**Kick-off: AC servo motor, 60 mm frame**

We sell servo drives to builders of packaging, labelling and small handling machines. They want motor and drive from one supplier, and we have no motor for their smallest axes. We need an AC servo motor with a built-in encoder and two fixed leads, each 1 m long. No brake, no gearbox. Plan for 20,000 a year at a works cost of 95 euros, leads included.

**Ratings.** 0.45 kW, 6000 rpm, 1.3 N m continuous at stall, 3.05 N m peak. Our 230 V three-phase drive gives 5.5 A continuous and 15.5 A peak (crest values), at up to 400 Hz. It reads 2000 lines a turn, an index and commutation signals, and supplies 5 V. Rotor inertia: 0.35 kg cm² at most, because these axes start and stop all day.

**Shaft load.** A belt pulls 196 N across the shaft, 10 mm from its end, with 78 N along it. Bearings must last 15,000 h (L10) under this at full speed.

**Mounting.** 60 mm square flange, four M5 screws on a 70 mm circle, tightened from the motor's side with a straight key. Pilot 50 h7, 3 mm high. Plain shaft 12 h6, ending 30 mm from the flange face. Round the shaft the machine is open 32 mm wide, to 10 mm from that face.

**Room.** 110 mm behind the flange face; 48 mm from the axis over the cable entries; 1.5 kg with leads.

**Surroundings.** 0 to 40 °C, dust and water jets: IP65 except at shaft exit and connectors. Some customers will add a 14 x 22 x 4 lip seal. Each lead must stand a 100 N pull. Connectors mate with our present cable sets: circular plastic, shell 13 with nine positions and shell 17 with 28.

**Making.** Our works builds small motors, by hand at benches. The tool budget allows no moving side cores in tools for rigid parts.

## Design

Positions are in millimetres behind the flange face.

**1. What the ratings ask**

- At 6000 rpm, 450 W is 450 / 628 = 0.72 N m. Stall at 1.3 N m therefore sets the copper heat.
- With bearing centres at 6.5 and 73.5, the belt acts 26.5 mm ahead of the front one. The front bearing carries 196 x 93.5 / 67 = 274 N, the rear one 78 N.
- The shaft's most stressed section is the 11.6 mm grinding relief at the end of the 12 mm journal. Bending gives 196 x 13 / 153 = 17 MPa, and peak torque 3050 / 306 = 10 MPa in shear. Even tripled for the notch, their combined 24 MPa stays far below C45's fatigue strength of about 250 MPa.

**2. Torque from 5.5 A inside 60 mm**

The drive stops at 400 Hz, so 6000 rpm allows eight poles. Twelve teeth give four coils to a phase.

With four pole pairs, torque is 1.5 x 4 x flux linkage x current. I choose 0.044 Wb, which gives 1.45 N m cold. With magnets at about 85 °C I estimate 1.34 N m. Back-EMF at full speed is 192 V between lines, well below the 325 V crest of the supply.

This takes 44 turns of 0.6 mm wire a tooth on a 38 mm stack. With the same winding, a stack of 36 mm would give 1.34 x 36 / 38 = 1.27 N m, too little.

**3. Winding through a 1.8 mm gap**

A one-piece stator ring would have to be wound through slot openings of about 1.8 mm, with wire 0.67 mm over its enamel. It would also waste the 33 mm disc in its middle, 27% of a 56 mm square of strip. Both work against the cost aim.

I stamp twelve separate teeth instead, wind each in the open, and join them with round dovetails. The sheets are 0.35 mm M270-35A, locked into stacks by half-sheared pegs. PPS end insulators and PPSU film separate copper from steel. Epoxy fills the winding and carries heat outward.

**4. A light rotor with less cogging**

Sixteen magnets sit in two rows on sintered cores. Twelve teeth and eight poles cog every 15 degrees, so the rows are staggered by 7.5 to cancel the main wave. One key sets this: each keyway is 3.75 degrees off a pole, and the two identical cores face each other.

At 6000 rpm a 3.6 g magnet pulls outward with about 20 N, or 0.12 MPa on its glue. A 0.2 mm glass-fibre wrap backs the glue and leaves a 0.4 mm running gap.

Inertia is about 0.11 kg cm² for the magnets, 0.09 for the cores and 0.09 for the rest.

**5. A frame that grips the stator and clears the screws**

A deep cast can would save one joint. Its 1.2 degree draft over 55 mm would cost 1.15 mm of wall, and the housing has only 1.5 mm left between the stator seat and the corner recesses. An extrusion has no draft and a cheap die. I use a length of 6063-T6 between two die-cast A380 ends, held by four M3 x 65 screws.

The recesses have a 5.5 mm radius about each M5 screw, so head and key pass straight in. Spigots centre both ends on the housing, and dowels set their angle.

**6. Bearings that also hold the encoder gap**

A 6202 in front lasts about 70,000 h and a 6001 behind about 26,000 h, together about 20,000 h. A 6001 at both ends would give about 12,500 h, below the target.

The rear bearing is the fixed one. If the front one were fixed, aluminium would outgrow steel by 67 x 11e-6 x 80 = 0.06 mm over the span, 15% of the encoder's 0.4 mm gap. A steel retainer clamps the rear outer ring. The front ring slides under a 45 N wave spring.

**7. Reading lines 46 µm apart**

At 14.5 mm radius, 2000 lines have a pitch of 0.046 mm. The glass disc sits on a turned hub that rests on the rear bearing's inner ring, and is centred by its track before the glue sets. A phased-array detector needs no separate mask. One PPS moulding holds emitter, board and dust rim. The hub is first set by the disc's index mark; slots then let the moulding turn 7 degrees each way to the rotor's electrical zero.

**8. Two leads and their seals**

Power phases end in a keyed plug that enters a socket on the potted winding through a window in the rear shield. Soldered phases would have to be joined inside the closing frame. The earth core runs unbroken to its own screw in the shield.

The feedback cap stands 2.1 mm behind the power cap, so its lead leaves at 45 degrees. A crimped ferrule behind a shoulder in each cap takes the pull: 100 N on about 11 mm² is 9 MPa.

O-rings of 1 mm cord, squeezed to 0.8, close the three frame joints. Each cap has one FKM moulding as gasket, lead grommet and window bush. FKM suits a frame that I expect to reach 105 °C.

**Making**

- Flange, rear shield, encoder cover: die-cast with draft and about 0.5 mm of stock on turned faces. Cable windows are milled, which avoids side cores.
- Housing: extruded, sawn, bored, milled under the power cap, reamed, painted.
- Laminations, power tabs, retainer: stamped.
- Insulators, power socket, encoder body: moulded in PPS-GF40. Caps and power plug: PBT-GF30.
- Liners and separators: die-cut film.
- Shaft: turned and ground. Disc hub and balance rings: turned.
- Rotor cores: sintered, bore ground.
- Seals: compression moulded. Boards: FR4.
- Bought: bearings, magnets, wire, resin, wrap, spring, O-rings, pins, key, screws, encoder disc and chips, ferrules, contacts, connectors, leads, warning sign.

**Assembly**

1. Insulate and wind the teeth, close the ring, solder on the connection board and socket.
2. Heat the housing to 180 °C, slide the stator in along its pin, pot the winding.
3. Press and bond the rotor, wrap, magnetise, balance, fit the front bearing.
4. Thread seal, ferrule and plug onto the power lead. Fit the rear bearing, the retainer and the lead's earth lug in the open shield.
5. Stack flange, spring, rotor, wound frame and shield; tighten the tie screws crosswise.
6. Seat the power seal, push the plug home, close its cap.
7. Mount the encoder body. Hold the rotor with direct current, set the hub by the index mark and tighten its screw, fit the board over it, turn the encoder body to zero, tighten.
8. Connect the feedback lead, close cover and cap, stick the warning sign on the cover's end, fit connectors, test.

For encoder service the cover comes off on slack cores, far enough to pull the plug.

**Check against the brief**

- 0.45 kW, 6000 rpm, 1.3 N m: to be tested. The stall estimate has only 3% in hand, and none with magnets at the frame's 105 °C: 1.45 x (1 - 0.0012 x 85) = 1.30 N m. The stack must grow before release; 40 mm would give 1.37.
- 3.05 N m peak: to be tested; I estimate 3.4 N m at 15.5 A. The yoke is 1.95 mm wide at the tooth joints and runs near 2 T, well into saturation.
- 400 Hz: met, 100 x 4 = 400 with eight poles.
- 2000 lines, index, commutation, 5 V: to be tested. The detector's pinning and temperature rating must be confirmed before release.
- Inertia: met, about 0.29 of 0.35 kg cm².
- Bearing life: met for fatigue, about 20,000 h calculated against 15,000. Grease life at this heat must still be worked out.
- Axial load: an outward pull above the spring's 45 N takes up the rear bearing's play and opens the encoder gap. To be tested; if the signals suffer, the rear bearing needs less clearance than C3.
- Flange 60 mm, holes on 70, pilot 50 x 3, shaft 12 to 30 mm, 11 mm recesses for 8.5 mm heads: met. The seal boss is 28 mm wide and ends 7 mm from the face, inside the 32 x 10 opening: met.
- Room: met, 98 of 110 mm long and 43 of 48 mm over the power cap.
- Mass: met, 1.3 of 1.5 kg with leads.
- 0 to 40 °C: to be tested. Stall loss is 3 x 3.89² x 1.07 = 49 W cold and about 66 W hot. The motor's own surface sheds only about 20 W of that, so the mounting plate must be sized and specified. At 105 °C the frame would burn a hand and leave a 120 °C detector little margin. A hot-surface warning sign, 25 mm a side, therefore sits on the end of the encoder cover, where the leads don't hide it. Before release the manual must also tell machine builders to keep the motor out of reach.
- IP65: to be tested. The power gasket crosses the housing joint, so both seats must lie level within 0.1 mm.
- Lip seal: it fits, with a 22 mm seat 5 mm deep and a 14 mm shaft land. At 4.4 m/s the land must be hardened to about 55 HRC, which isn't in the model yet.
- 100 N pull: to be tested.
- Leads and connectors: sizes met, 1 m each, shells 13-9 and 17-28. Pinning and contact gender must be checked on your cable sets. Changing the power lead means removing the rear shield, because its earth screw is inside.
- No side cores in tools for rigid parts: met, as windows are milled and cap mouths open downward.
- 95 euros at 20,000 a year: not costed, which must be done before release. Separate teeth, the extruded housing, cast ends and sintered cores serve it.

design.py (build123d, millimetres) builds the pieces and their assembly, and ends with product, the parts list, where each made piece names the folder of its shop programs. Its other words: bodies: what moves as one, the first standing still; joins: how the copies of a body hold; joints: a tree, each at 0 in the pose drawn; flexible: thin and springy; cables: drawn only; order: each copy with the way it comes from, and how far; show: about six seconds of the product at work; in_place: wound, tied or threaded where it sits; yearly: how many are made in a year; spec: the ratings, loads, sizes and flows of such a product; drives: what moves each axis; tools: tool points with their payload. Part 1 of 2:

FILE: design.py
"""AC servo motor: 60 mm frame, 0.45 kW, 6000 rpm, 1.3 N m, 2000-line encoder, two 1 m leads."""
import math

from build123d import *


# Pieces on the axis share one frame: z runs from the mounting face back to the encoder, y toward the cable caps.

# Frame
FRAME, CORNER_CHAMFER, RECESS_R, EDGE_R = 60, 3, 5.5, 1.5
BOLT_CIRCLE, BOLT_HOLE, BOLT_SINK = 70, 5.5, 6.3  # metric servo flange: PCD 70, four M5, pilot 50 h7
PILOT_D, PILOT_H = 50, 3
BOSS_D, BOSS_H = 28, 7
EAR_Z, HOUSING_Z, SHIELD_Z, PARTING_Z, TIE_SEAT_Z, COVER_Z, LUG_Z, END_Z = 6, 11, 66, 68.5, 70, 76.5, 80, 98
SHIELD_W, LUG_W, LUG_H, LUG_BLEND_R = 59.8, 59.4, 38.2, 5
BARREL_R, BARREL_EDGE_R, FLAT_W, FLAT_BLEND_R = 29.6, 1.6, 26.4, 2
TIE_X, TIE_Y, TIE_POCKET_R = 16, 26.3, 3
COVER_SCREW_X, COVER_SCREW_Y = 27.3, 16.8
DRAFT, CORE_DRAFT, STOCK, LEAD_IN = 1.2, 3, 0.5, 0.3
BORE_D, STATOR_D = 55, 56  # the step between them is the stator's shoulder
SPIGOT_PLAY, SPIGOT_L, CAVITY_R, REAR_CAVITY_R, MOUTH_R = 0.05, 3, 25.3, 25.7, 26
CAVITY_CHAMFER = 1.1  # keeps the flange 2 from the end turns
O_RING_CORD = 1
GROOVE_DEPTH, GROOVE_W, GROOVE_FROM = 0.8, 1.4, 0.5
DOWEL_D, DOWEL_L, DOWEL_OUT, DOWEL_DEPTH, DOWEL_HOLE, DOWEL_PLACE = 2, 8, 3, 6, 2.1, (27.3, 13.5)  # one clocks each shield to the housing
SEAL_SEAT_D, SEAL_SEAT_L, SHAFT_HOLE = 22, 5, 14.6  # empty seat for the optional lip seal 14 x 22 x 4
FRONT_HUB_R, FRONT_FLOOR_Z, RIB_W, RIB_Z = 20, 2, 2.4, 9
REAR_HUB_R, REAR_FLOOR_Z, ENCODER_PILOT_D = 16.5, 77, 22
COVER_WALL, REGISTER_L = 2, 5.5
SIGN_SIDE, SIGN_CORNER_R, SIGN_T = 25, 1.5, 0.2  # hot-surface sign on the cover's end: the frame may reach 105 C
MOUNT_Z = COVER_Z + SPIGOT_L
POWER_WINDOW, FEEDBACK_WINDOW = (13.6, 7.4, 70.9, 3), (10, 7.6, 90.4, 4)  # width, length, z of the middle, depth of the bush
WINDOW_R, WINDOW_DEPTH = 2.5, 7.5
EARTH_R, EARTH_ANGLE, EARTH_Z, EARTH_BOSS_R = 21, 212, 72.5, 4.6
SCREW_BOSS_R, RETAINER_BOSS_R, CAP_BOSS_Y, CAP_BOSS_AHEAD, MOUNT_BOSS_Z = 2.4, 3.3, 24.5, 3, 71.5

# Screws: thread -> pitch, clearance hole; ISO 7045 head diameter and height
PITCH = {2: 0.4, 2.5: 0.45, 3: 0.5}
CLEAR = {2: 2.4, 2.5: 2.9, 3: 3.4}
PAN_HEAD = {2: (4, 1.6), 2.2: (4.2, 1.8), 2.5: (5, 2.1), 2.9: (5.5, 2.4), 3: (5.6, 2.4)}
TIE_TAP, SMALL_TAP, CAP_TAP, SHAFT_TAP = 6.2, 5.2, 5, 8  # thread depths
COUNTERSINK_D, SUNK_HEAD_D = 8.7, 6.72  # the heads lie 1 below the face, so that the screws fill the retainer's threads
TIE_WASHER_T, COVER_WASHER_T, HEAD_KNURLS = 1, 0.5, 36
EARTH_WASHER_T, LUG_T = 0.8, 0.8
ENCODER_WASHER_D, ENCODER_WASHER_T = 4.5, 0.3  # it bridges the slot, and a spring washer on it keeps the zero clamped as the plastic settles
# Torques in N m: tie 1.2, earth 0.8, hub 0.6, retainer 0.25, cover and cap 0.2, board 0.15, encoder 0.06.
# The encoder screws, and machine screws without a spring washer, get threadlocker.

# Bearings: bore, outside, width, inner ring's outside
# With 196 N across the shaft, 78 N along it and 45 N of preload, at 6000 rpm: L10 70000 h in front, 26000 h behind, 20000 h for the pair.
FRONT_BEARING, FRONT_BEARING_Z = (15, 35, 11, 21.4), 1  # 6202
REAR_BEARING, REAR_BEARING_Z = (12, 28, 8, 17.1), 69.5  # 6001
BALL_SHARE = 0.3  # a ball's diameter, as a share of outside less bore
SEAT_PLAY, JOURNAL_GRIP, CORE_GRIP = 0.02, 0.01, 0.02  # G7 seats, m5 journals; a core is stretched 0.1% and holds about 23 N m
SPRING_ROOM, SPRING_T, SPRING_D, SPRING_BORE = 1.5, 0.35, 34.4, 28
RETAINER_T, RETAINER_R, RETAINER_HOLE, RETAINER_SCREW_R, RETAINER_LOBE_R, RETAINER_NIP = 3, 16.8, 23, 18.3, 4.3, 0.2
RETAINER_PEG_D, RETAINER_PEG_H, RETAINER_PEG_HOLE = 3, 1.5, 3.15

# Stator: twelve teeth; x runs outward along a tooth
TEETH, STACK_Z, STACK_L, SHEET_T = 12, 20, 38, 0.35
SHEETS, STACK_MIDDLE, STACK_END = int(STACK_L / SHEET_T), STACK_Z + STACK_L / 2, STACK_Z + STACK_L
SHEET_PITCH = STACK_L / SHEETS  # a sheet with the insulating coat on its two faces
STATOR_BORE, SHRINK_GRIP = 33, 0.09  # 0.04 of the grip is left with the housing at 105 C
TOOTH_W, SHOE_W, SHOE_X, YOKE_X, SLOT_R = 4.5, 7, 17.45, 25.2, 0.3
TONGUE_R, TONGUE_AT, TONGUE_OUT = 0.5, 27.05, 0.75  # a round dovetail, so many degrees beyond the joint: it is undercut 0.12 a side
PEG_D, PEG_HOLE, PEG_L, PEG_X = 1, 1.1, 1.8, 25.4
INTERLOCK_D, INTERLOCK_H, INTERLOCK_GRIP, INTERLOCK_PLACES = 1.2, 0.2, 0.01, [(18.6, 0), (23, 0)]  # half-sheared pegs, each in the pit of the next sheet
INTERLOCK_SLOT_L = 1.6  # in the end sheet: it takes up 0.2 each way in the pegs' distance
STATOR_PIN_D, STATOR_PIN_L, STATOR_PIN_Z, NOTCH_W, NOTCH_X = 1.5, 3, 57, 1.6, 26.7  # the pin clocks the stator by the notch in a tooth's back
LINER_T, LINER_SHOE_Y, LINER_YOKE_Y, LINER_LAP = 0.2, 4.5, 6.55, 1  # the liner laps over both insulators and reaches the separator
SEPARATOR_R, SEPARATOR_W, SEPARATOR_L = 17, 9, 46  # film between the two phases of a slot
SADDLE_H, SADDLE_R = 1.8, 0.8
INNER_CHEEK, OUTER_CHEEK = (0.9, 8.4, 5.3), (1.4, 11, 4.6)  # thickness, width, height
LEAD_SLOT_W = 1
# 44 turns a tooth, four teeth in series: 0.044 Wb, 32 V peak between lines at 1000 rpm, 1.07 ohm and 2.3 mH a phase.
# With hot magnets 5.5 A give 1.34 N m, and 15.5 A give 3.4 N m. At stall 66 W leave through housing and flange.
WIRE_D = 0.674  # 0.6 mm copper with grade 2 enamel, at its largest: a layer takes 7.08 of 7.35
LAYERS = (10, 10, 10, 8, 6)  # turns in each layer, from the tooth outward; each lies in the grooves of the one below
TURNS = [[(YOKE_X - LINER_T - (count - k - 0.5 + layer % 2 / 2) * WIRE_D, TOOTH_W / 2 + LINER_T + (0.52 + layer * math.sqrt(3) / 2) * WIRE_D)
          for k in range(count)] for layer, count in enumerate(LAYERS)]
COIL_START, COIL_END = ((SHOE_X + 0.1, side * TURNS[0][0][1]) for side in (1, -1))
BOARD_T = 1.6
TAIL_Z = STACK_L / 2 + INNER_CHEEK[2] + BOARD_T + 0.3
RING_Z = STACK_END + INNER_CHEEK[2]
RING_D, RING_BORE, TAIL_HOLE, PHASE_HOLE, PHASE_ANGLES = 49, 33.1, 0.8, 1.6, (60, 90, 120)  # the potting mandrel centres the board
POTTING_GAP = 0.3  # to the spigots; 0.8 of resin or more covers winding and pads toward them

# Power socket on the connection board, and its plug under the cap
TAB_W, TAB_T, TAB_PITCH, TAB_Z, TAB_TAIL_W, TAB_TAIL_Y = 1.5, 0.8, 3.4, 70, 1.2, 22.5  # flat tab 1.5 x 0.8
BLOCK_Y, BLOCK_FLOOR_Y, BLOCK_TOP_Y, BLOCK_WALL, BLOCK_CHAMFER = 17.3, 20.4, 23.9, 0.85, 1.2
NOSE_W, NOSE_T, NOSE_PLAY, NOSE_KEY_R = 10.9, 4.1, 0.15, 1.8  # two round corners key the plug
PLUG_ABOVE, PLUG_BELOW, PLUG_GRIP, EARTH_WAY = 0.8, 2.4, (4, 1.2, 6), (-1.7, -1.75)
PLUG_GATE = (3.4, -2.5)  # on top of the grip, where its vestige touches neither seal nor cap
RECEPTACLE_D, RECEPTACLE_L, RECEPTACLE_SUNK = 2.3, 8.5, 0.7  # sunk at both ends, for 2.5 of creepage between phases
LANCE_W, LANCE_T, LANCE_L, LANCE_OUT = 0.7, 0.15, 3.5, 0.35

# Rotor: eight poles, north and south outward by turns, in two staggered rows
POLES, STAGGER = 8, 7.5
CORE_D, CORE_BORE, CORE_L = 25.3, 16, STACK_L / 2
CORE_RIB_W, CORE_RIB_H, CORE_MARK_D, CORE_MARK_H = 0.8, 0.5, 2, 0.3
KEY_W, KEY_L, KEYSEAT_DEPTH, KEYWAY_DEPTH, KEY_PLAY = 3, 28, 1.8, 1.4, 0.05  # DIN 6885 A 3 x 3
KEY_X, KEY_Z = CORE_BORE / 2 - KEYSEAT_DEPTH, STACK_END - KEY_L / 2
MAGNET_T, MAGNET_EDGE, MAGNET_ARC, GLUE_LINE, WRAP_T = 3.2, 1.25, 40.5, 0.05, 0.2
MAGNET_R = CORE_D / 2 + GLUE_LINE + MAGNET_T
BALANCE_D, BALANCE_T = 28, 3
SHAFT_D, SHAFT_OUT = 12, 30  # 12 h6, keyless
STUB_D, STUB_Z, RELIEF_W, RELIEF_DEPTH, CENTRE_D = 8, 83, 1.5, 0.2, 3.6
SHAFT_STEPS = [  # diameter, z at which it ends, the end that has a grinding relief
    (SHAFT_D, -BOSS_H, 1),
    (14, FRONT_BEARING_Z - 0.5, 1),  # land of the optional lip seal
    (FRONT_BEARING[0] + JOURNAL_GRIP, FRONT_BEARING_Z + FRONT_BEARING[2], 1),
    (19.2, STACK_Z - BALANCE_T, 0),
    (CORE_BORE + CORE_GRIP, STACK_END - KEY_W, -1),
    (CORE_BORE - 0.04, STACK_END + BALANCE_T + 0.5, 0),  # here a core finds the key before its fit grips
    (14.5, REAR_BEARING_Z, 0),
    (REAR_BEARING[0] + JOURNAL_GRIP, REAR_BEARING_Z + REAR_BEARING[2] - 0.2, -1),
    (STUB_D - 0.01, STUB_Z, -1),
]

# Encoder
BODY_R, BODY_WALL, BODY_HOLE, BODY_PILOT_L = 22, 1.5, 17, 1.5
MOUNT_SCREW_R, MOUNT_EAR_R, MOUNT_EAR_W, ZERO_SWING = 24.5, 27, 13, 7
POST_R, POST_D, POST_PILOT, POST_PILOT_L = 19.4, 4.6, 1.8, 5.6
BOARD_PEG_R, BOARD_PEG_D, BOARD_PEG_HOLE, BOARD_PEG_ANGLE = 20, 1.5, 1.55, 15
CRUSH_RIBS, CRUSH_RIB_R, CRUSH = 6, 0.5, 0.02  # they take the play out of the body's pilot
DISC_D, DISC_BORE, DISC_T, TRACK_R = 33, 12, 1, 14.5
DISC_PLAY, MOULDED_PLAY = 0.1, 0.07  # a side; the disc is centred by its track before its glue sets
HUB_D, HUB_FLANGE_D, HUB_FLANGE_T, HUB_END_Z, HUB_WEB = 15, 19, 1.5, 88.2, 1.5
HUB_SEAT_D, HUB_SEAT_Z = 6.5, 85  # the screw's head is sunk, under the closed board
EMITTER_D, EMITTER_H, EMITTER_LEG_R, EMITTER_LEG_PITCH = 4.7, 4.3, 19.3, 2.54
DETECTOR_W, DETECTOR_T, READ_GAP = 5, 0.9, 0.4  # a phased array, which needs no reticle
ENCODER_BOARD_Z, ENCODER_BOARD_D = 89, 44.6
DISC_Z = ENCODER_BOARD_Z - DETECTOR_T - READ_GAP - DISC_T
SIGNALS, SOCKET_Y, SOCKET_SIZE, PLUG_OUT = 12, 9, (14.4, 4.3, 2.9), 4  # Samtec Micro Mate, 1 mm pitch
LATCH_W, LATCH_T, LATCH_BARB, LATCH_LIFT, CATCH_L = 3.6, 0.4, 0.35, 0.5, 1

# Cable caps: origin between the two screws, y toward the shaft, z up
POWER_CAP = dict(y=29.8, z=70.5, screw_x=10.5, width=27.4, back=5.9, front=16, height=13.2, lean=14, edge=1, corners=(2.3, 2.3, 1, 1),
                 mouth=(0, 16, 6.3), heading=0, hood=0, gasket=1.6)
FEEDBACK_CAP = dict(y=FRAME / 2, z=91.5, screw_x=9.7, width=25.2, back=6.1, front=13, height=10.4, lean=17, edge=1.8, corners=(2.4, 2.4, 10.4, 6),
                    mouth=(7.6, 9.7, 4.7), heading=45, hood=11.2, gasket=1)
CAP_BAND, CAP_WALL, CAP_SEAT, CAP_NICHE_R, HOOD_EDGE_R = 4, 2, 3.8, 2.8, 1.1
CAP_RIM, CAP_FOOT_R, SQUEEZE, GROMMET_D, GROMMET_L, BUSH_WALL = 0.8, 2.4, 0.2, 8.8, 3.5, 0.9
# The power gasket gives 0.4; its two milled and dowelled seats lie level within 0.1.
GASKET_LEFT, CAP_POCKET_PLAY, CAP_POCKET_R, RIM_RELIEF = 0.75, 0.5, 3, 0.15
LEAD_D = 7
# A hexagon-crimped ferrule on each jacket lies behind a shoulder of the cap, between two cheeks: 100 N of pull are 9 MPa on the shoulder.
FERRULE_AF, FERRULE_D, FERRULE_BORE, FERRULE_L, FERRULE_PLAY, SHOULDER_T, CHEEK_T = 8.4, 9.2, 6.4, 4, 0.1, 1.5, 1.1
FERRULE_AT = GROMMET_L + SHOULDER_T
JACKET_IN = FERRULE_AT + FERRULE_L + 0.5
PHASE_CORE_D, SIGNAL_CORE_D, SIGNAL_BEND_R = 1.5, 0.7, 3.5

# Connectors, AMP CPC shells 13 and 17: z runs from the cable's entry to the mating face
POWER_PLUG = dict(neck=16, nut=24, barrel=21, collar=27, collar_z=57, length=73, screws=17, pin=1.57, pitch=3.8, rows=(3, 3, 3), used=(1, 2, 3, 5))
FEEDBACK_PLUG = dict(neck=17, nut=28, barrel=26, collar=31, collar_z=41, length=56, screws=18.5, pin=1, pitch=2.8, rows=(3, 5, 6, 6, 5, 3),
                     used=(9, 10, 11, 12, 13, 14, 15, 17, 19, 22, 23, 24))
CLAMP_L, CLAMP_T, NUT_Z, NUT_END_Z, SHELL_WALL, MATING_L, INSERT_L = 7, 3, 24, 36, 1.5, 12, 10
CLAMP_BOSS_L, CLAMP_BITE = 7, 0.3

ON_FLOOR = (Align.CENTER, Align.CENTER, Align.MIN)
HANGING = (Align.CENTER, Align.CENTER, Align.MAX)


def polar(radius, angle):
    return radius * math.cos(math.radians(angle)), radius * math.sin(math.radians(angle))


def slope(length, angle=CORE_DRAFT):
    return length * math.tan(math.radians(angle))


def four(x, y):
    return [(x, y), (-x, y), (-x, -y), (x, -y)]


BOLT_PLACES = four(*polar(BOLT_CIRCLE / 2, 45))
TIE_PLACES = four(TIE_X, TIE_Y)
COVER_PLACES = four(COVER_SCREW_X, COVER_SCREW_Y)
RETAINER_PLACES = [polar(RETAINER_SCREW_R, a) for a in (30, 150, 270)]
RETAINER_PEGS = [polar(RETAINER_SCREW_R, a) for a in (12, 168)]
POST_PLACES = [polar(POST_R, a) for a in (30, 150, 270)]
BOARD_PEGS = [polar(BOARD_PEG_R, BOARD_PEG_ANGLE + a) for a in (180, 0)]
TAB_XS = [TAB_PITCH, 0, -TAB_PITCH]
MOUNT_PLACES = [(MOUNT_SCREW_R, 0), (-MOUNT_SCREW_R, 0)]
EARTH_PLACE = polar(EARTH_R, EARTH_ANGLE)
EMITTER_LEGS = [(-EMITTER_LEG_R, side * EMITTER_LEG_PITCH / 2) for side in (1, -1)]
TOOTH_ANGLES = [360 / TEETH * k for k in range(TEETH)]


def half_section(points, rounded=(), radius=1):
    """A sketch to revolve about z, through (r, z) points; those named in rounded are filleted."""
    with BuildSketch(Plane.XZ) as section:
        with BuildLine():
            Polyline(points, close=True)
        make_face()
        if rounded:
            fillet([section.vertices().sort_by_distance(points[k])[0] for k in rounded], radius)
    return section.sketch


def frame_outline(width, z):
    """The square whose recessed corners let a key reach the mounting screws."""
    notch = FRAME - BOLT_PLACES[0][0] + RECESS_R
    with BuildSketch(Plane.XY.offset(z)) as outline:
        Rectangle(width, width)
        with Locations(*four(FRAME, FRAME)):
            RectangleRounded(2 * notch, 2 * notch, RECESS_R, mode=Mode.SUBTRACT)
        fillet([v for v in outline.vertices() if max(abs(v.X), abs(v.Y)) > width / 2 - 0.01], EDGE_R)
    return outline.sketch


def spigot_line(z, way, bore=BORE_D):
    """A spigot with its O-ring groove, from the shoulder at z to its tip."""
    r, root = (bore - SPIGOT_PLAY) / 2, bore / 2 - GROOVE_DEPTH
    line = [(r, 0), (r, GROOVE_FROM), (root, GROOVE_FROM), (root, GROOVE_FROM + GROOVE_W), (r, GROOVE_FROM + GROOVE_W),
            (r, SPIGOT_L - LEAD_IN), (r - LEAD_IN, SPIGOT_L)]
    return [(radius, z + way * along) for radius, along in line]


def drill_depth(thread, depth):
    return depth + 2 * PITCH[thread]


def tapped_hole(thread, depth):
    """A blind thread down from z = 0, with its tap drill and point."""
    core, floor = (thread - PITCH[thread]) / 2, drill_depth(thread, depth)
    with BuildPart() as hole:
        revolve(half_section([(0, 0), (thread / 2, 0), (thread / 2, -depth), (core, -depth), (core, -floor), (0, -floor - 0.6 * core)]), Axis.Z)
    return hole.part


def blind_hole(diameter, depth):
    """A plain hole down from z = 0, with its lead-in and the drill's point."""
    r = diameter / 2
    with BuildPart() as hole:
        revolve(half_section([(0, 0), (r + LEAD_IN, 0), (r, -LEAD_IN), (r, -depth), (0, -depth - 0.6 * r)]), Axis.Z)
    return hole.part


def cast_boss(radius, top, floor):
    """A drafted boss that hangs from a rear wall at floor, forward to top."""
    with BuildPart() as boss:
        revolve(half_section([(0, top), (radius, top), (radius + slope(floor + 0.5 - top), floor + 0.5), (0, floor + 0.5)], [1], 0.4), Axis.Z)
    return boss.part


def cap_face(cap, z=None):
    """The face that a cable cap stands on."""
    return Plane((0, cap["y"], z or cap["z"]), x_dir=(1, 0, 0), z_dir=(0, 1, 0))


def flange_casting():
    seat, tip, hub_top = FRONT_BEARING[1] / 2 - 0.3, HOUSING_Z + SPIGOT_L + STOCK, FRONT_HUB_Z + STOCK
    seat_floor, seal_floor = FRONT_BEARING_Z - SPRING_ROOM + STOCK, SEAL_SEAT_L - BOSS_H - STOCK
    pilot, boss, seal, hole = PILOT_D / 2 + STOCK, BOSS_D / 2 + STOCK, SEAL_SEAT_D / 2 - STOCK, SHAFT_HOLE / 2 - STOCK
    with BuildPart() as casting:
        with Locations((0, 0, EAR_Z)):
            Box(FRAME + 6, FRAME + 6, EAR_Z + STOCK, align=HANGING)
        extrude(frame_outline(FRAME + 0.1, EAR_Z), HOUSING_Z + STOCK - EAR_Z, taper=DRAFT)
        fillet([e for e in casting.edges().filter_by_position(Axis.Z, EAR_Z - 0.01, EAR_Z + 0.01)
                if max(abs(e.center().X), abs(e.center().Y)) < FRAME / 2 + 1], 0.8)
        with BuildSketch(Plane.XY.offset(EAR_Z)) as square:
            Rectangle(FRAME, FRAME)
            chamfer(square.vertices(), CORNER_CHAMFER)
        extrude(amount=EAR_Z + 1, both=True, taper=DRAFT, mode=Mode.INTERSECT)
        # pilot, seal boss and spigot
        revolve(half_section([(0, -BOSS_H - STOCK), (boss - 0.1, -BOSS_H - STOCK), (boss + 0.1, -PILOT_H - STOCK), (pilot - 0.1, -PILOT_H - STOCK),
                              (pilot + 0.1, 0), (BORE_D / 2 + STOCK + 0.1, HOUSING_Z), (BORE_D / 2 + STOCK - 0.1, tip), (0, tip)], [2], 0.8), Axis.Z)
        revolve(half_section([(CAVITY_R, tip), (CAVITY_R - slope(tip - FRONT_FLOOR_Z), FRONT_FLOOR_Z), (FRONT_HUB_R + slope(hub_top - FRONT_FLOOR_Z), FRONT_FLOOR_Z),
                              (FRONT_HUB_R, hub_top), (seat, hub_top), (seat - slope(hub_top - seat_floor), seat_floor), (hole + 0.1, seat_floor),
                              (hole - 0.2, seal_floor), (seal - 0.2, seal_floor), (seal + 0.2, -BOSS_H - STOCK), (0, -BOSS_H - STOCK), (0, tip)], [1, 2, 5, 8]),
                Axis.Z, mode=Mode.SUBTRACT)
        with BuildSketch(Plane.XY.offset(RIB_Z)):
            with PolarLocations((FRONT_HUB_R + CAVITY_R) / 2, 4, 45):
                Rectangle(CAVITY_R - FRONT_HUB_R + 1, RIB_W)
        extrude(amount=FRONT_FLOOR_Z - 0.5 - RIB_Z, taper=-CORE_DRAFT)
    return casting.part


FLANGE_FRONT_LINE = [(BOSS_D / 2 - 0.5, -BOSS_H), (BOSS_D / 2, 0.5 - BOSS_H), (BOSS_D / 2, -PILOT_H),
                     (PILOT_D / 2 - 0.5, -PILOT_H), (PILOT_D / 2, 0.5 - PILOT_H), (PILOT_D / 2, 0)]
SEAL_SEAT_LINE = [(SEAL_SEAT_D / 2 + 0.5, -BOSS_H), (SEAL_SEAT_D / 2, 0.5 - BOSS_H), (SEAL_SEAT_D / 2, SEAL_SEAT_L - BOSS_H),
                  (SHAFT_HOLE / 2, SEAL_SEAT_L - BOSS_H), (SHAFT_HOLE / 2, FRONT_BEARING_Z)]
FRONT_SEAT_R, REAR_SEAT_R = (FRONT_BEARING[1] + SEAT_PLAY) / 2, (REAR_BEARING[1] + SEAT_PLAY) / 2
FRONT_HUB_Z = FRONT_BEARING_Z + FRONT_BEARING[2]
FRONT_SEAT_LINE = [(FRONT_SEAT_R + 0.5, FRONT_HUB_Z), (FRONT_SEAT_R, FRONT_HUB_Z - 0.5), (FRONT_SEAT_R, FRONT_BEARING_Z - SPRING_ROOM)]
CAVITY_LINE = [(CAVITY_R + CAVITY_CHAMFER, HOUSING_Z + SPIGOT_L), (CAVITY_R - CAVITY_CHAMFER, HOUSING_Z + SPIGOT_L - 2 * CAVITY_CHAMFER)]
REAR_HUB_Z, REAR_SHOULDER_Z = REAR_BEARING_Z + RETAINER_NIP, REAR_BEARING_Z + REAR_BEARING[2]
REAR_SEAT_LINE = [(REAR_SEAT_R + 0.5, REAR_HUB_Z), (REAR_SEAT_R, REAR_HUB_Z + 0.5), (REAR_SEAT_R, REAR_SHOULDER_Z),
                  (ENCODER_PILOT_D / 2, REAR_SHOULDER_Z), (ENCODER_PILOT_D / 2, MOUNT_Z + 1)]
HUB_FACE_R = RETAINER_SCREW_R + 4
MOUTH_LINE = [(MOUTH_R + 0.5, SHIELD_Z - SPIGOT_L), (MOUTH_R, SHIELD_Z - SPIGOT_L + 0.5), (MOUTH_R, SHIELD_Z + POTTING_GAP), (MOUTH_R - 0.8, SHIELD_Z + POTTING_GAP + 0.8)]
STATOR_SEAT_LINE = [(STATOR_D / 2 + LEAD_IN, SHIELD_Z), (STATOR_D / 2, SHIELD_Z - 0.5), (STATOR_D / 2, STACK_Z + RELIEF_W),
                    (STATOR_D / 2 + LEAD_IN, STACK_Z + 0.6), (STATOR_D / 2 + LEAD_IN, STACK_Z), (BORE_D / 2, STACK_Z)]
REGISTER_LINE = [(BORE_D / 2 + LEAD_IN, COVER_Z), (BORE_D / 2, COVER_Z + 0.5), (BORE_D / 2, COVER_Z + REGISTER_L)]


def make_front_flange():
    with BuildPart() as flange:
        add(flange_casting())
        # mounting face, pilot and boss; seal seat and shaft hole
        revolve(half_section([*FLANGE_FRONT_LINE, (FRAME, 0), (FRAME, -10), (0, -10), (0, FRONT_BEARING_Z), *SEAL_SEAT_LINE[::-1]]), Axis.Z, mode=Mode.SUBTRACT)
        # joint face and spigot; hub face and bearing seat
        revolve(half_section([(FRAME, HOUSING_Z), *spigot_line(HOUSING_Z, 1), *CAVITY_LINE, (FRONT_HUB_R + 2, FRONT_HUB_Z),
                              *FRONT_SEAT_LINE, (0, FRONT_SEAT_LINE[-1][1]), (0, 20), (FRAME, 20)]), Axis.Z, mode=Mode.SUBTRACT)
        with Locations(*[(x, y, EAR_Z) for x, y in BOLT_PLACES]):
            CounterSinkHole(BOLT_HOLE / 2, BOLT_SINK / 2, counter_sink_angle=90)
        tie_hole, dowel_hole = tapped_hole(3, TIE_TAP), blind_hole(DOWEL_HOLE, DOWEL_OUT + 0.5)
        with Locations((*DOWEL_PLACE, HOUSING_Z)):
            add(dowel_hole, mode=Mode.SUBTRACT)
        with Locations(*[(x, y, HOUSING_Z) for x, y in TIE_PLACES]):
            add(tie_hole, mode=Mode.SUBTRACT)
    return flange.part


def make_housing():
    with BuildPart() as housing:
        extrude(frame_outline(FRAME, HOUSING_Z), SHIELD_Z - HOUSING_Z)
        r = BORE_D / 2
        revolve(half_section([(0, SHIELD_Z), *STATOR_SEAT_LINE, (r, HOUSING_Z + 0.5), (r + LEAD_IN, HOUSING_Z), (0, HOUSING_Z)]), Axis.Z, mode=Mode.SUBTRACT)
        with Locations(*[(x, y, SHIELD_Z) for x, y in TIE_PLACES]):
            Hole(CLEAR[3] / 2)
        # the power cap's seat, level with the shield's; the stator's pin lies under its gasket
        with BuildSketch(cap_face(POWER_CAP)):
            RectangleRounded(POWER_CAP["width"] + 2 * CAP_POCKET_PLAY, 2 * (POWER_CAP["front"] + CAP_POCKET_PLAY), CAP_POCKET_R)
        extrude(amount=1, mode=Mode.SUBTRACT)
        with Locations(cap_face(POWER_CAP, STATOR_PIN_Z)):
            Hole(STATOR_PIN_D / 2, STATOR_PIN_L)
        dowel_hole = blind_hole(DOWEL_D, DOWEL_DEPTH)
        with Locations(Pos(*DOWEL_PLACE, SHIELD_Z), Location((*DOWEL_PLACE, HOUSING_Z), (180, 0, 0))):
            add(dowel_hole, mode=Mode.SUBTRACT)
    return housing.part


def retainer_lobes(radius, z=0):
    """One round each screw of the bearing retainer; two reach on to its pegs."""
    with BuildSketch(Plane.XY.offset(z)) as lobes:
        with Locations(RETAINER_PLACES[-1]):
            Circle(radius)
        for screw, peg in zip(RETAINER_PLACES, RETAINER_PEGS):
            SlotCenterPoint((Vector(screw) + Vector(peg)) / 2, peg, 2 * radius)
    return lobes.sketch


def shield_casting():
    front, back = SHIELD_Z - STOCK, COVER_Z + STOCK
    tip, mount, hub_top = SHIELD_Z - SPIGOT_L - STOCK, MOUNT_Z + STOCK, REAR_HUB_Z - STOCK
    spigot, register = STATOR_D / 2 + STOCK, BORE_D / 2 + STOCK
    seat, pilot = REAR_BEARING[1] / 2 - 0.3, ENCODER_PILOT_D / 2 - STOCK
    with BuildPart() as casting:
        extrude(frame_outline(SHIELD_W, PARTING_Z), back - PARTING_Z, taper=DRAFT)
        extrude(frame_outline(SHIELD_W, PARTING_Z), front - PARTING_Z, taper=DRAFT)
        # pad for the power cap
        for end in (front, back):
            with BuildSketch(Plane.XY.offset(PARTING_Z)):
                with Locations((0, POWER_CAP["y"] - 1)):
                    Rectangle(POWER_CAP["width"], 2 + 2 * STOCK)
            extrude(amount=end - PARTING_Z, taper=DRAFT)
        # spigots for housing and cover
        revolve(half_section([(0, tip), (spigot - 0.1, tip), (spigot + 0.1, SHIELD_Z), (register + 0.1, COVER_Z), (register - 0.1, mount), (0, mount)]), Axis.Z)
        # pockets for the tie screws' heads; between the lower two the shield is round, like the cover
        with BuildSketch(Plane.XY.offset(TIE_SEAT_Z)):
            with Locations((0, -FRAME / 2)):
                Rectangle(2 * TIE_X, 12)
            Circle(BARREL_R + 0.15, mode=Mode.SUBTRACT)
            with Locations(*four(TIE_X + 3, TIE_Y + 3)):
                RectangleRounded(6 + 2 * TIE_POCKET_R, 6 + 2 * TIE_POCKET_R, TIE_POCKET_R)
        extrude(amount=11, taper=-DRAFT, mode=Mode.SUBTRACT)
        # wiring room round the bearing hub
        revolve(half_section([(REAR_CAVITY_R, tip), (REAR_CAVITY_R - slope(REAR_FLOOR_Z - tip), REAR_FLOOR_Z), (REAR_HUB_R + slope(REAR_FLOOR_Z - hub_top), REAR_FLOOR_Z),
                              (REAR_HUB_R, hub_top), (seat, hub_top), (seat - slope(REAR_BEARING[2]), REAR_SHOULDER_Z - STOCK),
                              (pilot + 0.1, REAR_SHOULDER_Z - STOCK), (pilot - 0.2, mount), (0, mount), (0, tip)], [1, 2]), Axis.Z, mode=Mode.SUBTRACT)
        # pads for the retainer; bosses for the screws of encoder, power cap and earth lug
        extrude(retainer_lobes(RETAINER_BOSS_R, hub_top), REAR_FLOOR_Z + 0.5 - hub_top, taper=-CORE_DRAFT)
        cap_bosses = [(side * POWER_CAP["screw_x"], CAP_BOSS_Y) for side in (1, -1)]
        for places, radius, top in ((MOUNT_PLACES, SCREW_BOSS_R, MOUNT_BOSS_Z), (cap_bosses, SCREW_BOSS_R, POWER_CAP["z"] - CAP_BOSS_AHEAD),
                                    ([EARTH_PLACE], EARTH_BOSS_R, EARTH_Z)):
            boss = cast_boss(radius, top, REAR_FLOOR_Z)
            with Locations(*places):
                add(boss)
    return casting.part


def make_rear_shield():
    with BuildPart() as shield:
        add(shield_casting())
        # front spigot with its bored mouth, hub face, bearing seat and the encoder's pilot bore
        revolve(half_section([(FRAME, SHIELD_Z), *spigot_line(SHIELD_Z, -1, STATOR_D), *MOUTH_LINE, (HUB_FACE_R, MOUTH_LINE[-1][1]), (HUB_FACE_R, REAR_HUB_Z),
                              *REAR_SEAT_LINE, (0, MOUNT_Z + 1), (0, 60), (FRAME, 60)]), Axis.Z, mode=Mode.SUBTRACT)
        # rear spigot and the encoder's mounting face
        revolve(half_section([(FRAME, COVER_Z), *spigot_line(COVER_Z, 1), (ENCODER_PILOT_D / 2 + LEAD_IN, MOUNT_Z),
                              (ENCODER_PILOT_D / 2 - LEAD_IN, MOUNT_Z - 2 * LEAD_IN), (0, MOUNT_Z), (0, 85), (FRAME, 85)]), Axis.Z, mode=Mode.SUBTRACT)
        with Locations(cap_face(POWER_CAP)):
            Box(FRAME, FRAME, 2, align=ON_FLOOR, mode=Mode.SUBTRACT)
        with BuildSketch(cap_face(POWER_CAP, POWER_WINDOW[2])):
            RectangleRounded(*POWER_WINDOW[:2], WINDOW_R)
        extrude(amount=-WINDOW_DEPTH, mode=Mode.SUBTRACT)
        cap_hole, small_hole = tapped_hole(2.5, CAP_TAP), tapped_hole(2, SMALL_TAP)
        with Locations(cap_face(POWER_CAP)), GridLocations(2 * POWER_CAP["screw_x"], 0, 2, 1):
            add(cap_hole, mode=Mode.SUBTRACT)
        with Locations(*[(x, y, COVER_Z) for x, y in COVER_PLACES], *[(x, y, MOUNT_Z) for x, y in MOUNT_PLACES]):
            add(small_hole, mode=Mode.SUBTRACT)
        with Locations(*[(x, y, MOUNT_Z) for x, y in RETAINER_PLACES]):
            CounterSinkHole(CLEAR[3] / 2, COUNTERSINK_D / 2, counter_sink_angle=90)
        with Locations(*[(x, y, TIE_SEAT_Z) for x, y in TIE_PLACES]):
            Hole(CLEAR[3] / 2)
        with Locations((*EARTH_PLACE, MOUNT_Z)):
            Hole(3 / 2)
        dowel_hole, peg_hole = blind_hole(DOWEL_HOLE, DOWEL_OUT + 0.5), blind_hole(RETAINER_PEG_HOLE, RETAINER_PEG_H + 0.5)
        with Locations(Location((*DOWEL_PLACE, SHIELD_Z), (180, 0, 0))):
            add(dowel_hole, mode=Mode.SUBTRACT)
        with Locations(*[Location((x, y, REAR_HUB_Z), (180, 0, 0)) for x, y in RETAINER_PEGS]):
            add(peg_hole, mode=Mode.SUBTRACT)
    return shield.part


def cover_casting():
    rim, mouth, floor = COVER_Z - STOCK, BORE_D / 2 - 0.3, END_Z - COVER_WALL
    with BuildPart() as casting:
        with BuildSketch(Plane.XY.offset(rim)) as barrel:
            Circle(BARREL_R)
            Rectangle(FLAT_W, FRAME / 2 + 0.8, align=(Align.CENTER, Align.MIN))
            fillet(barrel.vertices().filter_by_position(Axis.Y, 20, BARREL_R), FLAT_BLEND_R)
        extrude(amount=END_Z - rim, taper=DRAFT)
        fillet(casting.faces().sort_by(Axis.Z)[-1].edges().sort_by(Axis.Y)[:-1], BARREL_EDGE_R)
        with BuildSketch(Plane.XY.offset(rim)) as lugs:
            RectangleRounded(LUG_W, LUG_H, EDGE_R)
            Circle(BARREL_R - 0.05)
            fillet([v for v in lugs.vertices() if math.hypot(v.X, v.Y) < BARREL_R], LUG_BLEND_R)
        extrude(amount=LUG_Z - rim, taper=DRAFT)
        revolve(half_section([(0, rim), (mouth, rim), (mouth - slope(floor - rim, 2.2), floor), (0, floor)], [2]), Axis.Z, mode=Mode.SUBTRACT)
        boss = cast_boss(SCREW_BOSS_R, FEEDBACK_CAP["z"] - CAP_BOSS_AHEAD, floor)
        with Locations((0, CAP_BOSS_Y)), GridLocations(2 * FEEDBACK_CAP["screw_x"], 0, 2, 1):
            add(boss)
    return casting.part


def make_encoder_cover():
    with BuildPart() as cover:
        add(cover_casting())
        revolve(half_section([(FRAME, COVER_Z), *REGISTER_LINE, (0, COVER_Z + REGISTER_L), (0, 70), (FRAME, 70)]), Axis.Z, mode=Mode.SUBTRACT)
        with Locations(cap_face(FEEDBACK_CAP)):
            Box(FRAME, FRAME, 2, align=ON_FLOOR, mode=Mode.SUBTRACT)
        with BuildSketch(cap_face(FEEDBACK_CAP, FEEDBACK_WINDOW[2])):
            RectangleRounded(*FEEDBACK_WINDOW[:2], WINDOW_R)
        extrude(amount=-WINDOW_DEPTH, mode=Mode.SUBTRACT)
        cap_hole = tapped_hole(2.5, CAP_TAP)
        with Locations(cap_face(FEEDBACK_CAP)), GridLocations(2 * FEEDBACK_CAP["screw_x"], 0, 2, 1):
            add(cap_hole, mode=Mode.SUBTRACT)
        with Locations(*[(x, y, LUG_Z) for x, y in COVER_PLACES]):
            Hole(CLEAR[2] / 2)
    return cover.part


def make_warning_sign():
    """A film label, point up; its black print isn't drawn."""
    with BuildPart() as sign:
        with BuildSketch() as outline:
            Polygon(*[polar(SIGN_SIDE / math.sqrt(3), a) for a in (90, 210, 330)], align=None)
            fillet(outline.vertices(), SIGN_CORNER_R)
        extrude(amount=SIGN_T)
    return sign.part


def shaft_lands():
    """Each step of the shaft: radius, from, to, the end with a relief."""
    starts = [-SHAFT_OUT] + [end for _, end, _ in SHAFT_STEPS]
    return [(d / 2, start, end, relief) for (d, end, relief), start in zip(SHAFT_STEPS, starts)]


def make_shaft():
    lands = shaft_lands()
    radii, line = [0, *(land[0] for land in lands), 0], []
    for k, (r, start, end, _) in enumerate(lands):
        line += [(r - LEAD_IN, start), (r, start + LEAD_IN)] if r > radii[k] else [(r, start)] * ((r, start) != line[-1])
        line += [(r, end - LEAD_IN), (max(r - LEAD_IN, radii[k + 2]), end)] if r > radii[k + 2] else [(r, end)]
    with BuildPart() as shaft:
        revolve(half_section([(0, -SHAFT_OUT), *line, (0, STUB_Z)]), Axis.Z)
        for r, start, end, relief in lands:
            if relief:
                z = start if relief < 0 else end - RELIEF_W
                revolve(half_section([(r - RELIEF_DEPTH, z), (r + 0.1, z), (r + 0.1, z + RELIEF_W), (r - RELIEF_DEPTH, z + RELIEF_W)]), Axis.Z, mode=Mode.SUBTRACT)
        for z, way in ((-SHAFT_OUT, 1), (STUB_Z, -1)):  # centres for grinding
            revolve(half_section([(0, z), (CENTRE_D / 2, z), (0, z + way * slope(CENTRE_D / 2, 60))]), Axis.Z, mode=Mode.SUBTRACT)
        hub_hole = tapped_hole(3, SHAFT_TAP)
        with Locations((0, 0, STUB_Z)):
            add(hub_hole, mode=Mode.SUBTRACT)
        add(make_rotor_key(), mode=Mode.SUBTRACT)
    return shaft.part


def make_rotor_key():
    with BuildPart() as key:
        with BuildSketch(Plane.YZ.offset(KEY_X)), Locations((0, KEY_Z)):
            SlotOverall(KEY_L, KEY_W, rotation=90)
        extrude(amount=KEY_W)
    return key.part


def core_keyway():
    """Half the stagger off a pole: the cores go on the key with their marked faces together, which gives the whole of it."""
    with BuildSketch() as keyway:
        with PolarLocations(CORE_BORE / 2, 1, STAGGER / 2):
            RectangleRounded(2 * KEYWAY_DEPTH, KEY_W + KEY_PLAY, 0.25)
    return keyway.sketch


def core_mark():
    with BuildPart() as mark:
        with BuildSketch(Plane.XY.offset(CORE_L)), Locations((-(CORE_D + CORE_BORE) / 4, 0)):
            Circle(CORE_MARK_D / 2)
        extrude(amount=-CORE_MARK_H, taper=30)
    return mark.part


def make_rotor_core():
    with BuildPart() as core:
        with BuildSketch():
            Circle(CORE_D / 2)
            with PolarLocations(CORE_D / 2, POLES, 180 / POLES):
                RectangleRounded(2 * CORE_RIB_H, CORE_RIB_W, 0.25)
        extrude(amount=CORE_L)
        Hole(CORE_BORE / 2)
        chamfer(core.edges().filter_by(GeomType.CIRCLE).filter_by(lambda e: abs(e.radius - CORE_BORE / 2) < 0.01), LEAD_IN)
        extrude(core_keyway(), CORE_L, mode=Mode.SUBTRACT)
        add(core_mark(), mode=Mode.SUBTRACT)
    return core.part


def make_magnet():
    seat, half = CORE_D / 2 + GLUE_LINE, MAGNET_ARC / 2
    with BuildPart() as magnet:
        with BuildSketch():
            with BuildLine():
                inner = ThreePointArc(polar(seat, half), (seat, 0), polar(seat, -half))
                crown = ThreePointArc(polar(seat + MAGNET_EDGE, -half), (MAGNET_R, 0), polar(seat + MAGNET_EDGE, half))
                Line(inner @ 1, crown @ 0)
                Line(crown @ 1, inner @ 0)
            make_face()
        extrude(amount=CORE_L / 2 - 0.2, both=True)
    return magnet.part


def ring(outside, bore, height, edge=0):
    with BuildPart() as part:
        Cylinder(outside / 2, height, align=ON_FLOOR)
        Hole(bore / 2)
        if edge:
            chamfer(part.edges().filter_by(GeomType.CIRCLE), edge)
    return part.part


def make_balance_ring():
    with BuildPart() as balance:
        Cylinder(BALANCE_D / 2, BALANCE_T, align=ON_FLOOR)
        Hole(CORE_BORE / 2)
        chamfer(balance.edges().filter_by(GeomType.CIRCLE), LEAD_IN)
    return balance.part


def make_rotor_wrap():
    return ring(2 * (MAGNET_R + WRAP_T), 2 * MAGNET_R, STACK_L)


def tooth_outline():
    half = 180 / TEETH
    with BuildSketch() as outline:
        with Locations((YOKE_X, 0)):
            Rectangle(5, 16, align=(Align.MIN, Align.CENTER))
            Rectangle(YOKE_X - SHOE_X, TOOTH_W, align=(Align.MAX, Align.CENTER))
        with Locations((SHOE_X, 0)):
            Rectangle(2, SHOE_W, align=(Align.MAX, Align.CENTER))
        Polygon((0, 0), polar(FRAME, -half), polar(FRAME, half), align=None, mode=Mode.INTERSECT)
        Circle((STATOR_D + SHRINK_GRIP) / 2, mode=Mode.INTERSECT)
        Circle(STATOR_BORE / 2, mode=Mode.SUBTRACT)
        fillet([v for v in outline.vertices() if 1 < abs(v.Y) < SHOE_W / 2 + 0.1], SLOT_R)
        with Locations(polar(TONGUE_AT, TONGUE_OUT + half)):
            Circle(TONGUE_R)
        with Locations(polar(TONGUE_AT, TONGUE_OUT - half)):
            Circle(TONGUE_R + 0.02, mode=Mode.SUBTRACT)
        with Locations((PEG_X, 0)):
            Circle(PEG_HOLE / 2, mode=Mode.SUBTRACT)
        with Locations((NOTCH_X, 0)):
            RectangleRounded(STATOR_PIN_L, NOTCH_W, SLOT_R, align=(Align.MIN, Align.CENTER), mode=Mode.SUBTRACT)
    return outline.sketch


def make_stator_lamination():
    with BuildPart() as lamination:
        extrude(tooth_outline(), SHEET_T)
        with Locations(*INTERLOCK_PLACES):
            Cylinder((INTERLOCK_D + INTERLOCK_GRIP) / 2, SHEET_T + INTERLOCK_H, align=ON_FLOOR)
            Cylinder(INTERLOCK_D / 2, INTERLOCK_H, align=ON_FLOOR, mode=Mode.SUBTRACT)
    return lamination.part


def make_end_lamination():
    """Without pegs, this sheet parts one counted stack from the next. A hole grips the outer peg below it, and a slot's flanks grip the inner one."""
    inner, outer = INTERLOCK_PLACES
    with BuildPart() as lamination:
        extrude(tooth_outline(), SHEET_T)
        with Locations(outer):
            Hole(INTERLOCK_D / 2)
        with BuildSketch(), Locations(inner):
            SlotOverall(INTERLOCK_SLOT_L, INTERLOCK_D)
        extrude(amount=SHEET_T, mode=Mode.SUBTRACT)
    return lamination.part


def make_insulator():
    with BuildPart() as insulator:
        with BuildSketch(Plane.YZ.offset(SHOE_X - 0.5)) as saddle:
            Rectangle(TOOTH_W, SADDLE_H, align=(Align.CENTER, Align.MIN))
            fillet(saddle.vertices().group_by(Axis.Y)[-1], SADDLE_R - LINER_T)
        extrude(amount=YOKE_X - SHOE_X + 1)
        for x, (thickness, width, height) in ((SHOE_X - INNER_CHEEK[0] / 2, INNER_CHEEK), (YOKE_X + OUTER_CHEEK[0] / 2, OUTER_CHEEK)):
            with BuildSketch():
                with Locations((x, 0)):
                    RectangleRounded(thickness, width, 0.3)
            extrude(amount=height, taper=1)
        # two slots lead the wire's ends past the layers and stand them under the board's holes
        with BuildSketch(Plane.XY.offset(LINER_LAP)), Locations(COIL_START, COIL_END):
            Rectangle(2 * INNER_CHEEK[0], LEAD_SLOT_W, align=(Align.MAX, Align.CENTER))
        extrude(amount=INNER_CHEEK[2], taper=-0.6, mode=Mode.SUBTRACT)
        with BuildSketch():
            with Locations((PEG_X, 0)):
                Circle(PEG_D / 2)
        extrude(amount=-PEG_L, taper=2)
    return insulator.part


def make_slot_liner():
    with BuildPart() as liner:
        with BuildSketch() as section:
            side, t = TOOTH_W / 2, LINER_T
            Polygon((SHOE_X, LINER_SHOE_Y), (SHOE_X, side), (YOKE_X, side), (YOKE_X, LINER_YOKE_Y), (YOKE_X - t, LINER_YOKE_Y),
                    (YOKE_X - t, side + t), (SHOE_X + t, side + t), (SHOE_X + t, LINER_SHOE_Y), align=None)
            fillet(section.vertices().group_by(Axis.Y)[1], t)
            fillet(section.vertices().group_by(Axis.Y)[0], 2 * t)
        extrude(amount=STACK_L / 2 + LINER_LAP, both=True)
    return liner.part


def make_phase_separator():
    with BuildPart() as separator:
        with Locations((SEPARATOR_R + SEPARATOR_W / 2, 0)):
            Box(SEPARATOR_W, LINER_T, SEPARATOR_L)
    return separator.part


def coil_tails(diameter):
    """The start comes in under the layers, the end leaves over them."""
    with BuildPart() as tails:
        for (x, y), layer, rise in ((COIL_START, TURNS[0], LINER_LAP + WIRE_D / 2), (COIL_END, TURNS[-1], SADDLE_H + 3.6 * WIRE_D)):
            with BuildLine(mode=Mode.PRIVATE) as tail:
                FilletPolyline((x, y, TAIL_Z), (x, y, STACK_L / 2 + rise), (layer[1][0], y, STACK_L / 2 + rise), radius=WIRE_D)
            with BuildSketch(Plane.XY.offset(TAIL_Z)), Locations((x, y)):
                Circle(diameter / 2)
            sweep(path=tail.line)
    return tails.part


def make_stator_coil():
    """The wire on one tooth, with its two tails; only the outer turns are drawn singly."""
    outer = [turn for layer, above in zip(TURNS[2:], TURNS[3:]) for turn in layer if turn[0] < above[0][0]] + TURNS[-1]
    first, last, foot = outer[0][0] - 0.45 * WIRE_D, outer[-1][0] + 0.45 * WIRE_D, COIL_START[1] - WIRE_D / 2
    with BuildPart() as coil:
        with BuildSketch():
            with Locations(*outer):
                Circle(WIRE_D / 2 + 0.03)
            Polygon((first, foot), (last, foot), (last, outer[-1][1]), *outer[::-1], (first, outer[0][1]), align=None)
        with BuildSketch(Plane.YZ.offset(TURNS[0][0][0]), mode=Mode.PRIVATE) as tooth:
            RectangleRounded(TOOTH_W + 2 * LINER_T, STACK_L + 2 * SADDLE_H, SADDLE_R)
        sweep(path=tooth.sketch.wire())
        add(coil_tails(WIRE_D - 0.04))
    return coil.part

def make_stator_potting():
    """Resin cast into the wound frame under vacuum, round a mandrel; what soaks in between the turns isn't drawn."""
    bore, nose, front, step = STATOR_BORE / 2, MOUTH_R - POTTING_GAP, HOUSING_Z + SPIGOT_L + POTTING_GAP, SHIELD_Z - SPIGOT_L - POTTING_GAP
    insulator, liner, separator, tooth, board = make_insulator(), make_slot_liner(), make_phase_separator(), tooth_outline(), ring(RING_D, bore, BOARD_T)
    with BuildPart() as wound:
        for layer in TURNS[2:]:
            start, build = SHOE_X if layer is TURNS[2] else layer[0][0] - 0.55 * WIRE_D, layer[0][1] + 0.55 * WIRE_D - TOOTH_W / 2 - LINER_T
            with BuildSketch(Plane.YZ.offset(start)):
                RectangleRounded(TOOTH_W + 2 * (LINER_T + build), STACK_L + 2 * (SADDLE_H + build), SADDLE_R + build)
            extrude(amount=YOKE_X - start)
        add(coil_tails(WIRE_D))
        with Locations(Rot(0, 0, 0), Rot(180, 0, 0)):
            add(liner)
            with Locations((0, 0, STACK_L / 2)):
                add(insulator)
    with BuildPart() as resin:
        revolve(half_section([(bore, front), (BORE_D / 2, front), (BORE_D / 2, STACK_Z), (bore, STACK_Z)]), Axis.Z)
        revolve(half_section([(bore, STACK_END), (STATOR_D / 2, STACK_END), (STATOR_D / 2, step), (nose, step), (nose - 0.1, SHIELD_Z), (bore, SHIELD_Z)], [4], 0.5), Axis.Z)
        with BuildSketch(Plane.XY.offset(STACK_Z)):
            Circle(YOKE_X + 1)
            Circle(bore, mode=Mode.SUBTRACT)
            with PolarLocations(0, TEETH):
                add(Face(tooth.face().outer_wire()), mode=Mode.SUBTRACT)
        extrude(amount=STACK_L)
        with Locations((0, 0, STACK_MIDDLE)):
            with PolarLocations(0, TEETH):
                add(wound.part, mode=Mode.SUBTRACT)
            with PolarLocations(0, TEETH, 180 / TEETH):
                add(separator, mode=Mode.SUBTRACT)
        with Locations((0, 0, RING_Z)):
            add(board, mode=Mode.SUBTRACT)
        add(socket_block(), mode=Mode.SUBTRACT)
    return resin.part


def make_power_tab():
    """A flat hook: its tail stands in the connection board, its blade points up at the window."""
    low, leg, tip = BLOCK_Y + BLOCK_WALL, TAB_Z - NOSE_T / 2 - BLOCK_WALL, BLOCK_TOP_Y - 0.2
    tail_low, tail_high, blade = TAB_TAIL_Y - TAB_TAIL_W / 2, TAB_TAIL_Y + TAB_TAIL_W / 2, TAB_Z + TAB_W / 2
    with BuildPart() as tab:
        with BuildSketch(Plane.YZ) as outline:
            Polygon((tail_low, RING_Z), (tail_high, RING_Z), (tail_high, leg), (low + TAB_TAIL_W, leg), (low + TAB_TAIL_W, blade - TAB_W), (tip, blade - TAB_W),
                    (tip, blade), (low, blade), (low, leg - TAB_TAIL_W), (tail_low, leg - TAB_TAIL_W), align=None)
            fillet(outline.vertices(), 0.5)
        extrude(amount=TAB_T / 2, both=True)
    return tab.part


def nose_outline(grow=0):
    """The plug's nose from above; the corners toward the shaft are the round ones."""
    with BuildSketch() as nose:
        Rectangle(NOSE_W + 2 * grow, NOSE_T + 2 * grow)
        fillet(nose.vertices().group_by(Axis.Y)[-1], NOSE_KEY_R + grow)
        fillet(nose.vertices().group_by(Axis.Y)[0], 0.4 + grow)
    return nose.sketch


def socket_block():
    """The socket's outside, drafted both ways from the tabs' tails; a chamfer clears the coil ends on the board."""
    foot, back = RING_Z + BOARD_T, TAB_Z + NOSE_T / 2 + NOSE_PLAY + BLOCK_WALL
    with BuildPart() as block:
        for end in (BLOCK_Y, BLOCK_TOP_Y):
            with BuildSketch(Plane.ZX.offset(TAB_TAIL_Y)), Locations(((foot + back) / 2, 0)):
                Rectangle(back - foot, NOSE_W + 2 * (NOSE_PLAY + BLOCK_WALL))
            extrude(amount=end - TAB_TAIL_Y, taper=0.6)
        chamfer(block.edges().group_by(Axis.Y)[0].sort_by(Axis.Z)[0], BLOCK_CHAMFER)
    return block.part


def make_power_socket():
    """Moulded over its three tabs; its foot is cast into the stator's resin."""
    mouth, tab = nose_outline(NOSE_PLAY), make_power_tab()
    with BuildPart() as socket:
        add(socket_block())
        with BuildSketch(cap_face(POWER_CAP, TAB_Z).offset(BLOCK_TOP_Y - POWER_CAP["y"])):
            add(mouth)
        extrude(amount=BLOCK_FLOOR_Y - BLOCK_TOP_Y, taper=0.6, mode=Mode.SUBTRACT)
        chamfer(socket.faces().sort_by(Axis.Y)[-1].inner_wires()[0].edges(), LEAD_IN)
        with Locations(*[(x, 0) for x in TAB_XS]):
            add(tab, mode=Mode.SUBTRACT)
    return socket.part


def make_connection_board():
    with BuildPart() as board:
        with BuildSketch():
            Circle(RING_D / 2)
            Circle(RING_BORE / 2, mode=Mode.SUBTRACT)
            with PolarLocations(0, TEETH), Locations(COIL_START, COIL_END):
                Circle(TAIL_HOLE / 2, mode=Mode.SUBTRACT)
            with Locations(*[(x, TAB_TAIL_Y) for x in TAB_XS]):
                Circle(PHASE_HOLE / 2, mode=Mode.SUBTRACT)
        extrude(amount=BOARD_T)
    return board.part


def make_bearing_retainer():
    """Two half-sheared pegs place it in the shield. Three screws draw it onto the rear outer ring, which stands proud of its seat, with 1200 N."""
    with BuildPart() as retainer:
        with BuildSketch() as outline:
            Circle(RETAINER_R)
            add(retainer_lobes(RETAINER_LOBE_R))
            fillet([v for v in outline.vertices() if abs(math.hypot(v.X, v.Y) - RETAINER_R) < 0.01], 2)
            Circle(RETAINER_HOLE / 2, mode=Mode.SUBTRACT)
        extrude(amount=RETAINER_T)
        with Locations(*RETAINER_PLACES):
            Hole(3 / 2)
        with Locations(*RETAINER_PEGS):
            Cylinder(RETAINER_PEG_D / 2, RETAINER_T + RETAINER_PEG_H, align=ON_FLOOR)
            Cylinder(RETAINER_PEG_D / 2, RETAINER_PEG_H, align=ON_FLOOR, mode=Mode.SUBTRACT)
    return retainer.part


def make_wave_spring():
    """Three waves, drawn 0.1 into the flange and into the bearing's outer ring."""
    rise = (SPRING_ROOM - SPRING_T) / 2
    rims = [Edge.make_spline([(*polar(d / 2, a), rise + (rise + 0.1) * math.cos(math.radians(3 * a))) for a in range(0, 360, 15)],
                             periodic=True, parameters=list(range(25))) for d in (SPRING_BORE, SPRING_D)]
    with BuildPart() as spring:
        add(Solid.extrude(Face.make_surface_from_curves(*rims), (0, 0, SPRING_T)))
    return spring.part


def make_encoder_body():
    """Floor, dust ring, emitter seat and board posts in one moulding; it stands on z = 0."""
    height, pilot = ENCODER_BOARD_Z - MOUNT_Z, ENCODER_PILOT_D / 2 - MOULDED_PLAY
    lean, inside = slope(height, 1), BODY_R - BODY_WALL
    with BuildPart() as body:
        revolve(half_section([(BODY_HOLE / 2, -BODY_PILOT_L), (pilot - LEAD_IN, -BODY_PILOT_L), (pilot, LEAD_IN - BODY_PILOT_L), (pilot, 0), (BODY_R, 0),
                              (BODY_R - lean, height), (inside, height), (inside - lean, BODY_WALL), (BODY_HOLE / 2 + 0.1, BODY_WALL)], [7], 0.5), Axis.Z)
        with BuildSketch():
            Circle(MOUNT_EAR_R)
            Rectangle(FRAME, MOUNT_EAR_W, mode=Mode.INTERSECT)
            Circle(BODY_R - 0.5, mode=Mode.SUBTRACT)
        extrude(amount=BODY_WALL, taper=1)
        # slots in which the encoder is turned to the rotor's zero
        with BuildSketch():
            for middle in (0, 180):
                SlotArc(Edge.make_three_point_arc(*[polar(MOUNT_SCREW_R, middle + a) for a in (-ZERO_SWING, 0, ZERO_SWING)]), CLEAR[2] - 0.1)
        extrude(amount=BODY_WALL, mode=Mode.SUBTRACT)
        with BuildSketch(Plane.XY.offset(height)):
            with Locations(*POST_PLACES):
                Circle(POST_D / 2)
        extrude(amount=1 - height, taper=-0.7)
        with BuildSketch(Plane.XY.offset(height)):
            with Locations(*POST_PLACES):
                Circle(POST_PILOT / 2)
        extrude(amount=-POST_PILOT_L, taper=0.6, mode=Mode.SUBTRACT)
        # ribs centre the body in the shield, pegs the board on the body; the peg far from the detector is relieved along their line
        with BuildSketch(), PolarLocations(ENCODER_PILOT_D / 2 + CRUSH - CRUSH_RIB_R, CRUSH_RIBS, 30):
            Circle(CRUSH_RIB_R)
        extrude(amount=LEAD_IN - BODY_PILOT_L)
        with BuildSketch(Plane.XY.offset(height)), Locations(*BOARD_PEGS):
            Circle(BOARD_PEG_D)
        extrude(amount=1 - height, taper=-0.7)
        with BuildSketch(Plane.XY.offset(height)):
            with Locations(BOARD_PEGS[0]):
                Circle(BOARD_PEG_D / 2)
            with Locations(BOARD_PEGS[1]):
                SlotOverall(BOARD_PEG_D, BOARD_PEG_D - 0.3, rotation=BOARD_PEG_ANGLE + 90)
        extrude(amount=BOARD_T)
        chamfer(body.edges().group_by(Axis.Z)[-1], LEAD_IN)
        # emitter seat, open toward the legs
        with BuildSketch(Plane.XY.offset(BODY_WALL)):
            with Locations((-TRACK_R, 0)):
                Circle(EMITTER_D / 2 + 1.3)
                Circle(EMITTER_D / 2 + MOULDED_PLAY, mode=Mode.SUBTRACT)
                Rectangle(EMITTER_D, EMITTER_LEG_PITCH + 1, align=(Align.MAX, Align.CENTER), mode=Mode.SUBTRACT)
        extrude(amount=2.5, taper=1)
    return body.part


DISC_SEAT_R = DISC_BORE / 2 - DISC_PLAY
HUB_LINE = [(DISC_SEAT_R - LEAD_IN, HUB_END_Z), (DISC_SEAT_R, HUB_END_Z - LEAD_IN), (DISC_SEAT_R, DISC_Z), (HUB_FLANGE_D / 2, DISC_Z),
            (HUB_FLANGE_D / 2, DISC_Z - HUB_FLANGE_T), (HUB_D / 2, DISC_Z - HUB_FLANGE_T), (HUB_D / 2, REAR_SHOULDER_Z + LEAD_IN), (HUB_D / 2 - LEAD_IN, REAR_SHOULDER_Z)]
HUB_BORE_LINE = [(STUB_D / 2 + LEAD_IN, REAR_SHOULDER_Z), (STUB_D / 2, REAR_SHOULDER_Z + LEAD_IN), (STUB_D / 2, HUB_SEAT_Z - HUB_WEB)]


def make_disc_hub():
    """Its screw draws it against the rear bearing's inner ring, which sets the disc's height."""
    with BuildPart() as hub:
        revolve(half_section([*HUB_LINE, *HUB_BORE_LINE, (CLEAR[3] / 2, HUB_SEAT_Z - HUB_WEB), (CLEAR[3] / 2, HUB_SEAT_Z),
                              (HUB_SEAT_D / 2, HUB_SEAT_Z), (HUB_SEAT_D / 2, HUB_END_Z)]), Axis.Z)
    return hub.part


def make_code_disc():
    return ring(DISC_D, DISC_BORE, DISC_T)
